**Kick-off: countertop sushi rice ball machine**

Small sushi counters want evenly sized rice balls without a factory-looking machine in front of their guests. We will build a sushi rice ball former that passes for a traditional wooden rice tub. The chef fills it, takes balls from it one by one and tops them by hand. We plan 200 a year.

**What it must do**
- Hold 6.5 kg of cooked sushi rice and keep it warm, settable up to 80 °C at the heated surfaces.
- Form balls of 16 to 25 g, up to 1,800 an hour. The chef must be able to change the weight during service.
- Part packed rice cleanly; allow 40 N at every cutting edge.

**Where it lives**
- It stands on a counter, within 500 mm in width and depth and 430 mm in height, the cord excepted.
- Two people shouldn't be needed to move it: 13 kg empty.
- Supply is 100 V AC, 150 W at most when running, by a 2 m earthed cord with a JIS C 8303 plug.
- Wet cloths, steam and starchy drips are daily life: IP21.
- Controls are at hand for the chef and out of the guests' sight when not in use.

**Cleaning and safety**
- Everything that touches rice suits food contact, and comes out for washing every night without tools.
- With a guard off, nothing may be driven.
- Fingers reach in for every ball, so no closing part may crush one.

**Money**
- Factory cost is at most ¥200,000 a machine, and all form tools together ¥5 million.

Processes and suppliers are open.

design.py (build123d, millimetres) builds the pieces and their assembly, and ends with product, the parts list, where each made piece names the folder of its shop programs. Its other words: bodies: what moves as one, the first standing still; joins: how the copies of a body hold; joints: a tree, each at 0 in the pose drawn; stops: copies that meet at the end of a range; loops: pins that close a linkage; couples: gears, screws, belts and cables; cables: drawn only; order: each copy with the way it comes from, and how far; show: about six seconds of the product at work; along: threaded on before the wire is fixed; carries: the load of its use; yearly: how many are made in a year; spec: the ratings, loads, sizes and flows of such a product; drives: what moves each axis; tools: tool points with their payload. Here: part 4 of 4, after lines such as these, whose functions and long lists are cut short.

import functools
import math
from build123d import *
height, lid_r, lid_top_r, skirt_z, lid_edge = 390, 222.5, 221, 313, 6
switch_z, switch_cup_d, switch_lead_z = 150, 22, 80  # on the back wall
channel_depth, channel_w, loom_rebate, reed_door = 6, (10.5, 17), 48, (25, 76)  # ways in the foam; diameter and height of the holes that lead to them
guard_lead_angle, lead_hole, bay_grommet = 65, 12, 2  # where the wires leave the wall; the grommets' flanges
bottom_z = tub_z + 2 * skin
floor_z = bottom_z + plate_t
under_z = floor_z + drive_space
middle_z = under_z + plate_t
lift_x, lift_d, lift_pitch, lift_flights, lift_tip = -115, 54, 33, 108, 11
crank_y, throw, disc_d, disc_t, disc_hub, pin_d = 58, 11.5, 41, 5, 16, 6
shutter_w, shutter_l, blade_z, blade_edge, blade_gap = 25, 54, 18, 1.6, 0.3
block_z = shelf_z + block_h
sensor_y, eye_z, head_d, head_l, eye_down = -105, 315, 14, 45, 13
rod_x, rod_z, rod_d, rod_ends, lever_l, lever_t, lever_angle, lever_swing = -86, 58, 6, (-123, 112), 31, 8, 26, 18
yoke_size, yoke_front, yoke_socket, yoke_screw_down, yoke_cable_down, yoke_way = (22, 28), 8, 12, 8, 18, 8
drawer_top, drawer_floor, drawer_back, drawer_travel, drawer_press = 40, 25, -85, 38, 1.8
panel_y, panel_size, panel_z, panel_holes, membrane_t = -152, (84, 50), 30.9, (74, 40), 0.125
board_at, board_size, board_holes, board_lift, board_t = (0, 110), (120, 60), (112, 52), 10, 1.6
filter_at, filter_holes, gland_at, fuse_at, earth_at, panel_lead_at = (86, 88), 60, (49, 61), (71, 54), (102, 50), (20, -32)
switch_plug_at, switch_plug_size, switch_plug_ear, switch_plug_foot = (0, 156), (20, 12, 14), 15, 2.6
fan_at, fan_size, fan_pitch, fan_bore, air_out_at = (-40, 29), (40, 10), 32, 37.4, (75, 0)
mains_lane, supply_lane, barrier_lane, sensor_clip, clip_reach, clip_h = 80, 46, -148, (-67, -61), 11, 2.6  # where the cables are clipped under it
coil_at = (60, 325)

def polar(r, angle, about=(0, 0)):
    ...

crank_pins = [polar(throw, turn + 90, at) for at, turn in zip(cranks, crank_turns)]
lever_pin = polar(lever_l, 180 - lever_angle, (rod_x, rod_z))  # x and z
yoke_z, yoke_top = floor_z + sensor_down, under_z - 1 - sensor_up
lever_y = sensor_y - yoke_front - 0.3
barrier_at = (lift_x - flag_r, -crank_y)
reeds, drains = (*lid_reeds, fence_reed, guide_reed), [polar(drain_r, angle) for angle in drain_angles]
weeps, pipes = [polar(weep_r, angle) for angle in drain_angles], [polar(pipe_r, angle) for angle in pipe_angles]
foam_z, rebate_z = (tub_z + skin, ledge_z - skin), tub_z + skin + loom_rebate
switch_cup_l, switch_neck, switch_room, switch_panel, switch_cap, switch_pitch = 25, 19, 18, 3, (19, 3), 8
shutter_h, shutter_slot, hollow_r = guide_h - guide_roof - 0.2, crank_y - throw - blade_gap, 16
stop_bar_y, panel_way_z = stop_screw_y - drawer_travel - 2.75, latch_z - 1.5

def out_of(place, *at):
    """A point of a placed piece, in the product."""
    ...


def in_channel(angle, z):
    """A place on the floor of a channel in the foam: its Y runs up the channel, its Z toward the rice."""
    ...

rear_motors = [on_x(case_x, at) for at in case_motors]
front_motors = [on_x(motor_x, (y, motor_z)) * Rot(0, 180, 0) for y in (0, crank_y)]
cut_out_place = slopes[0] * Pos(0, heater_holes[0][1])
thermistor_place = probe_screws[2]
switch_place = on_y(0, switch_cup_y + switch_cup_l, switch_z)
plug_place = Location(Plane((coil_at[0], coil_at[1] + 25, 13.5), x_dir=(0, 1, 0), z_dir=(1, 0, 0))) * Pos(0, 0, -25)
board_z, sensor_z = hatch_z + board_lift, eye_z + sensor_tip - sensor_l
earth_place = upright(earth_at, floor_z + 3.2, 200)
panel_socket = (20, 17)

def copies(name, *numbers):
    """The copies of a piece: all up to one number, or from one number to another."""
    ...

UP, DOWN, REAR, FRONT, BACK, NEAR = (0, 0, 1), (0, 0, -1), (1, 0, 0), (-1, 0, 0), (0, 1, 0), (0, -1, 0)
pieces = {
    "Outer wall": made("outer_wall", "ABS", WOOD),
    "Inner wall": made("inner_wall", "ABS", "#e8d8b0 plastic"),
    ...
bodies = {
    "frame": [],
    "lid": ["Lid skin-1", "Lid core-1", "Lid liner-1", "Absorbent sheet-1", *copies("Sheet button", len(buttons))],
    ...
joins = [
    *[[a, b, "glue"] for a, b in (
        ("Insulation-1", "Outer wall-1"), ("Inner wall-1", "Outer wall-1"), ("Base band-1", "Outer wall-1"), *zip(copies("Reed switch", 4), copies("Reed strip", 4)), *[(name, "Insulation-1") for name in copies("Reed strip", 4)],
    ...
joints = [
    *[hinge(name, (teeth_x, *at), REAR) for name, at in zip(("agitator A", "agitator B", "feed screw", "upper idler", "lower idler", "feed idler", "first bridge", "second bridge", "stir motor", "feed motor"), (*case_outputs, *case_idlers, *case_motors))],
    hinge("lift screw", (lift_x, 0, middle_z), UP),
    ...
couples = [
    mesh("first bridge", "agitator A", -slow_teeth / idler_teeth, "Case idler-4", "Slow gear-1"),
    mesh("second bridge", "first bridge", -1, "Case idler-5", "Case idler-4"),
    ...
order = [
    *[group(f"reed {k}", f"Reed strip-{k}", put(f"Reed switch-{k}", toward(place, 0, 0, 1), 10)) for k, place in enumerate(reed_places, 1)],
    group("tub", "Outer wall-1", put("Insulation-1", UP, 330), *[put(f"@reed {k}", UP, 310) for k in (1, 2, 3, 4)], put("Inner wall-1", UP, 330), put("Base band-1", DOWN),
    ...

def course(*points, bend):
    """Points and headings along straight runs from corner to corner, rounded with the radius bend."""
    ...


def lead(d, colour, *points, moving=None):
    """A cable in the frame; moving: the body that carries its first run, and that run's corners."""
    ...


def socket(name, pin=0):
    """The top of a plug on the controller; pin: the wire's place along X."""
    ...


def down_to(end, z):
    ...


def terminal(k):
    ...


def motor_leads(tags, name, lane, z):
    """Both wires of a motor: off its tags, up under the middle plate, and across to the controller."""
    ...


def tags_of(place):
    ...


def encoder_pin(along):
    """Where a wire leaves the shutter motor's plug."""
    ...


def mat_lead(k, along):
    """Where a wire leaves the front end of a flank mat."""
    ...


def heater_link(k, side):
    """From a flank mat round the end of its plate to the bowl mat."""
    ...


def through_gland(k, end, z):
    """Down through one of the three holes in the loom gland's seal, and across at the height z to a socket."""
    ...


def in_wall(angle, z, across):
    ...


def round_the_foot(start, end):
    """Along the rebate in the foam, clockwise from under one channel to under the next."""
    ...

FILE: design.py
def guard_loop():
    """The four reed switches in series. The loop enters and leaves by its grommet, and each switch has a small plug behind its door."""
    foot, door, way_out = foam_z[0] + 2.5, reed_door[1], guard_lead_angle
    to_socket = lambda across, pin: (in_wall(way_out, door, across), out_of(in_channel(way_out, door), across, 0, 25), *down_to(socket("guards", pin), door))
    starts = [[in_wall(angle, z, 1), in_wall(angle, foot, 1), *round_the_foot(angle, then)] for (angle, z), then in zip(reeds, [*[angle for angle, _ in reeds[1:]], way_out - 360])]
    ends = [*[(in_wall(angle, foot, -1), in_wall(angle, z, -1)) for angle, z in reeds[1:]], (in_wall(way_out, foot, 1), *to_socket(1, 1))]
    first = lead(1.2, "grey", in_wall(*reeds[0], -1), in_wall(reeds[0][0], rebate_z - 7, -1), *to_socket(-1, -1))
    return [first, *[lead(1.2, "grey", *start, *end) for start, end in zip(starts, ends)]]


def switch_lead(tag, side):
    """From the mains switch down inside the wall, and out through its grommet to the plug in the drive space."""
    x, z = side * 1.5, switch_lead_z - 2
    return lead(2.8, "black", tag, in_wall(90, switch_z - 6, x), in_wall(90, z, x), *down_to((side * 2.5, switch_plug_at[1], floor_z + switch_plug_size[2]), z))


def from_switch_plug(side, tag, z):
    """From the socket of the mains switch, round the controller, to a tag."""
    start = (switch_plug_at[0] + switch_plug_size[0] / 2, switch_plug_at[1] + 2.5 * side, floor_z + 6)
    return lead(2, "black", start, (24, *start[1:]), (24, start[1], z), (72 + 2.5 * side, 138 + 2.5 * side, z), *down_to(tag, z))


def to_supply(k):
    """The way of a mains wire through its two clips, and down to the supply's terminal k."""
    x, z = polar(1.4, 30 + 120 * k, (mains_lane, overhead))
    return (x, -15, z), (x, -98, z), *down_to(terminal(k), z)


def cord():
    """Two metres of mains cord: out of the gland, under the band, and coiled behind the tub."""
    lying, outer, inner, quarters = 3.2, 100, 64, 12
    start, end = (coil_at[0] + outer, coil_at[1], lying), out_of(plug_place, 0, 0, 46)
    run = course((*gland_at, floor_z + 5), (*gland_at, lying), (gland_at[0], 200, lying), (start[0], 255, lying), start, bend=22)
    run += [((*polar(outer + (inner - outer) * k / quarters, 90 * k, coil_at), lying), (*polar(1, 90 * k + 90), 0)) for k in range(1, quarters + 1)]
    return {"d": 6.4, "finish": "black rubber", "through": [["frame", at, way] for at, way in [*run, ((end[0] + 15, end[1], end[2]), FRONT), (end, FRONT)]]}


cord_end, earth_end, overhead = (*gland_at, floor_z + 5), out_of(earth_place, 13, 0, 2.1), under_z - 4.2
fuse_tags = [(fuse_at[0] + x, fuse_at[1], bottom_z + 32) for x in (-3, 3)]
filter_out, filter_in = ([(filter_at[0] + x, filter_at[1] + y, floor_z + 29) for x in (-8, 8)] for y in (-16, 16))
switch_tags = [out_of(switch_place, x, 0, -18) for x in (-switch_pitch / 2, switch_pitch / 2)]
cut_out_tags = [out_of(cut_out_place, x, 0, 20) for x in (-4, 4)]
thermistor_end, barrier_end = out_of(thermistor_place, 16, 0, 2.1), (barrier_at[0] - 6.5, barrier_at[1], under_z - 6)
panel_end = (panel_socket[0], panel_y + panel_socket[1] + 3, panel_z + board_t + 1.6)

# 100 V AC, 1.5 A: cord and gland, fuse, mains switch, filter, supply. The earth core goes to a stud of its own on the bottom plate, and on to the supply.
#   The mains switch's two leads lie inside the tub's wall, and end in a plug that is reached through the service hatch, so that the chassis lifts out.
# 24 V, 6.5 A from the supply to the controller's J1, and from there over three fuses:
#   F2, 3.15 A: the heaters (2.3 A: J6, cut-out, three mats in series, transistor Q1). They are off whenever the motors draw more than 3 A, so the supply gives 5.5 A at most.
#   F3, 0.25 A: rice sensor (J7), the light barrier that parks the shutters open and shut (J8), fan (J13), the 5 V regulator, and the coil of relay K1.
#   F1, 5 A: the motor rail, behind K1. Its coil runs through the four reed switches (J11: near and far edge of the inner lid, fence, shutter guide),
#     the closed contact of the STOP microswitch (J9; 30 V 1 A), the relay's own second contact and the controller's transistor Q3. Any of them cuts all four drives until START is pressed again.
#     R20 charges the rail's capacitors before K1 closes, and the controller reads the rail back, so a welded contact is found.
#   Lift, shutter, feed and stir motors, 1 A rated, each on its own bridge (U3 to U6; J2 to J5), which brakes it and limits it to 1.38 A (the shutter motor to 0.93 A at most).
#     Each bridge mirrors the winding's current, while it drives and while it chops: 2.4 V an ampere, 3.3 V at a stall. The controller stops a motor that stays over 1 A for a second.
#     It sets the shutter bridge's limit from the crank's angle, and opens the shutters as soon as the encoder falls behind. In reset that limit is nil.
# 5 V, 0.1 A from U1: controller U2, the shutter motor's encoder (J14), the thermistor (J10), and the panel's keys and lamps (J9).
cables = [
    cord(),
    lead(2, "black", cord_end, (*gland_at, 92), *down_to(fuse_tags[0], 92)),
    from_switch_plug(-1, fuse_tags[1], 95), switch_lead(switch_tags[1], -1), switch_lead(switch_tags[0], 1), from_switch_plug(1, filter_in[0], 90),
    lead(2, "white", cord_end, (gland_at[0], gland_at[1] + 2, 96), *down_to(filter_in[1], 96)),
    lead(2, "green", cord_end, (gland_at[0], gland_at[1] - 2, 72), (62, 40, 72), (78, 41.3, earth_end[2]), earth_end),
    lead(2, "green", earth_end, (76, 40.5, earth_end[2]), (76, 43, overhead), *to_supply(2)),
    lead(2, "black", filter_out[0], (*filter_out[0][:2], overhead), *to_supply(0)),
    lead(2, "white", filter_out[1], (*filter_out[1][:2], overhead), *to_supply(1)),
    *[lead(2.4, colour, terminal(k), (*terminal(k)[:2], 87), (lane, terminal(k)[1], 87), (lane, -50, overhead), (lane, 60, overhead), *down_to(socket("supply", pin), overhead))
      for colour, k, lane, pin in (("red", 6, supply_lane - 1.3, -2), ("black", 4, supply_lane + 1.3, 2))],
    *motor_leads(tags_of(front_motors[0]), "lift", 25, 103), *motor_leads([encoder_pin(along) for along in (3, 5.5)], "shutter", 28, 100),
    *motor_leads(tags_of(rear_motors[0]), "stir", 30, 101), *motor_leads(tags_of(rear_motors[1]), "feed", 32, 98),
    lead(2.6, "grey", encoder_pin(-3), (*encoder_pin(-3)[:2], 99), *down_to(socket("encoder"), 99)),
    lead(1.6, "white", cut_out_tags[1], out_of(cut_out_place, 4, 0, 32), *through_gland(0, socket("heater", -2), 88)),
    lead(1.6, "white", cut_out_tags[0], out_of(cut_out_place, -4, 0, 36), (-60, 100, 165), (-60, *mat_lead(0, -12)[1:]), mat_lead(0, -12)),
    heater_link(0, 1), heater_link(1, -1),
    lead(1.6, "white", mat_lead(1, -12), (-63, *mat_lead(1, -12)[1:]), (-63, -66, 122), (-63, -66, middle_z + 1), (-63, 80, middle_z + 1), (-63, 80, 145), *through_gland(2, socket("heater", 2), 85)),
    lead(1.8, "grey", thermistor_end, (-40, *thermistor_end[1:]), *through_gland(1, socket("thermistor"), 82)),
    *guard_loop(),
    *[lead(1.2, colour, (fan_at[0] + pin, fan_at[1] + fan_size[0] / 2 - 4, floor_z + fan_size[1]), (fan_at[0] + pin, fan_at[1] + 2, 72), (fan_at[0] + pin, fan_at[1] + 2, 104.5 - pin), *down_to(socket("fan", pin), 104.5 - pin))
      for colour, pin in (("red", -1), ("black", 1))],
    lead(2, "grey", barrier_end, (barrier_lane, *barrier_end[1:]), *[(*at, barrier_end[2]) for at in ((barrier_lane, 45), (pipes[0][0] - 8, 50), (pipes[0][0] - 8, 60), (-124, 108))], *down_to(socket("home"), barrier_end[2])),
    lead(1.6, "grey", *[(*polar(r, 45, sensor_clip), overhead) for r in (-18, 30)], *down_to(socket("sensor"), overhead),
         moving=("sensor post", [(lift_x, sensor_y, sensor_z), *[(x, sensor_y, yoke_top - yoke_cable_down) for x in (lift_x, lift_x + 14)]])),
    lead(3, "grey", (52, -52, 31), (40, panel_lead_at[1], 31), (*panel_lead_at, 31), (*panel_lead_at, overhead), *down_to(socket("panel"), overhead),
         moving=("drawer", [panel_end, (panel_end[0], panel_y + 32, panel_end[2]), *[(panel_end[0], y, panel_way_z) for y in (drawer_back - 15, drawer_back + 16)]])),
]

product = {
    "name": "Sushi rice ball former",
    "yearly": 200,
    "pieces": pieces,
    "bodies": bodies,
    "joins": joins,
    "joints": joints,
    "couples": couples,
    "loops": [*[{"between": [f"{side} shutter", f"{side} crank"], "type": "slot", "along": REAR, "at": (*pin, block_z + 4), "axis": UP} for side, pin in zip(("rear", "front"), crank_pins)],
              {"between": ["sensor post", "knob"], "type": "slot", "along": REAR, "at": (lever_pin[0], lever_y + 2, lever_pin[1]), "axis": BACK}],
    "stops": [{"joint": "knob", "at": -lever_swing, "between": ["Yoke-1", "Bottom plate-1"]}, {"joint": "knob", "at": lever_swing, "between": ["Lever-1", "Bottom plate-1"]},
              {"joint": "drawer", "at": -drawer_press, "between": ["Drawer-1", "Drawer frame-1"]}, {"joint": "drawer", "at": drawer_travel, "between": ["Drawer screw-1", "Drawer frame-1"]}],
    # Rated: the motors' ratings through their gears, less 3 % for each mesh with its bearings. Peak: at the drivers' current limits. Speed: under rated load, 80 % of the free one.
    # The cranks close like a toggle, so the shutter motor's limit falls with the sine of the angle that is left: while both blades share the load, neither pushes with more than 60 N, down to a gap of 1 mm. One blade alone can reach 120 N.
    # They take the last 12 mm at a quarter of their speed, and cut only after the lift screw has fed a ball, so a finger in the beam alone starts nothing.
    "drives": [{"joint": "agitator A", "by": ["Stir motor-1", "Stir motor shaft-1"], "rated": 4.8, "peak": 6.6, "speed": 152},
               {"joint": "feed screw", "by": ["Motor-1", "Motor shaft-1"], "rated": 1.85, "peak": 2.5, "speed": 396},
               {"joint": "lift screw", "by": ["Motor-2", "Motor shaft-2"], "rated": 1.45, "peak": 2, "speed": 528},
               {"joint": "rear crank", "by": ["Shutter motor-1", "Shutter motor shaft-1"], "rated": 1.35, "peak": 1.35, "speed": 528}],
    "tools": [{"on": "Shutter-1", "at": (lift_x, crank_pins[0][1] - shutter_slot, block_z + blade_z), "payload_kg": 0.1}],
    "cables": cables,
    "order": order,
    "carries": [{"on": ["Hopper-1"], "newtons": 64}],  # 6.5 kg of rice
    "show": [{"move": {"lid": 250, "drawer": drawer_travel}, "seconds": 1.2},
             {"move": {"knob": 10}, "seconds": 0.4},
             {"move": {"agitator A": -180, "feed screw": -540, "lift screw": 540}, "seconds": 1.4, "steady": True},
             {"move": {"rear crank": 360}, "seconds": 0.8, "steady": True},
             {"move": {"agitator A": -360, "feed screw": -1080, "lift screw": 1080}, "seconds": 1.4, "steady": True},
             {"move": {"rear crank": 720}, "seconds": 0.8, "steady": True}],
    "spec": {"size": [2 * lid_r, None, height], "grams": 13000, "volts": 100, "watts": 150, "ip": 21, "hot": {name: 80 for name in (*copies("Heater mat", 2), "Bowl mat-1")},
             "work": [{"drive": "rear crank", "by": "motor", "out": "rear shutter", "travel": 2 * throw, "newtons": 40, "rated": 1350}]},
}
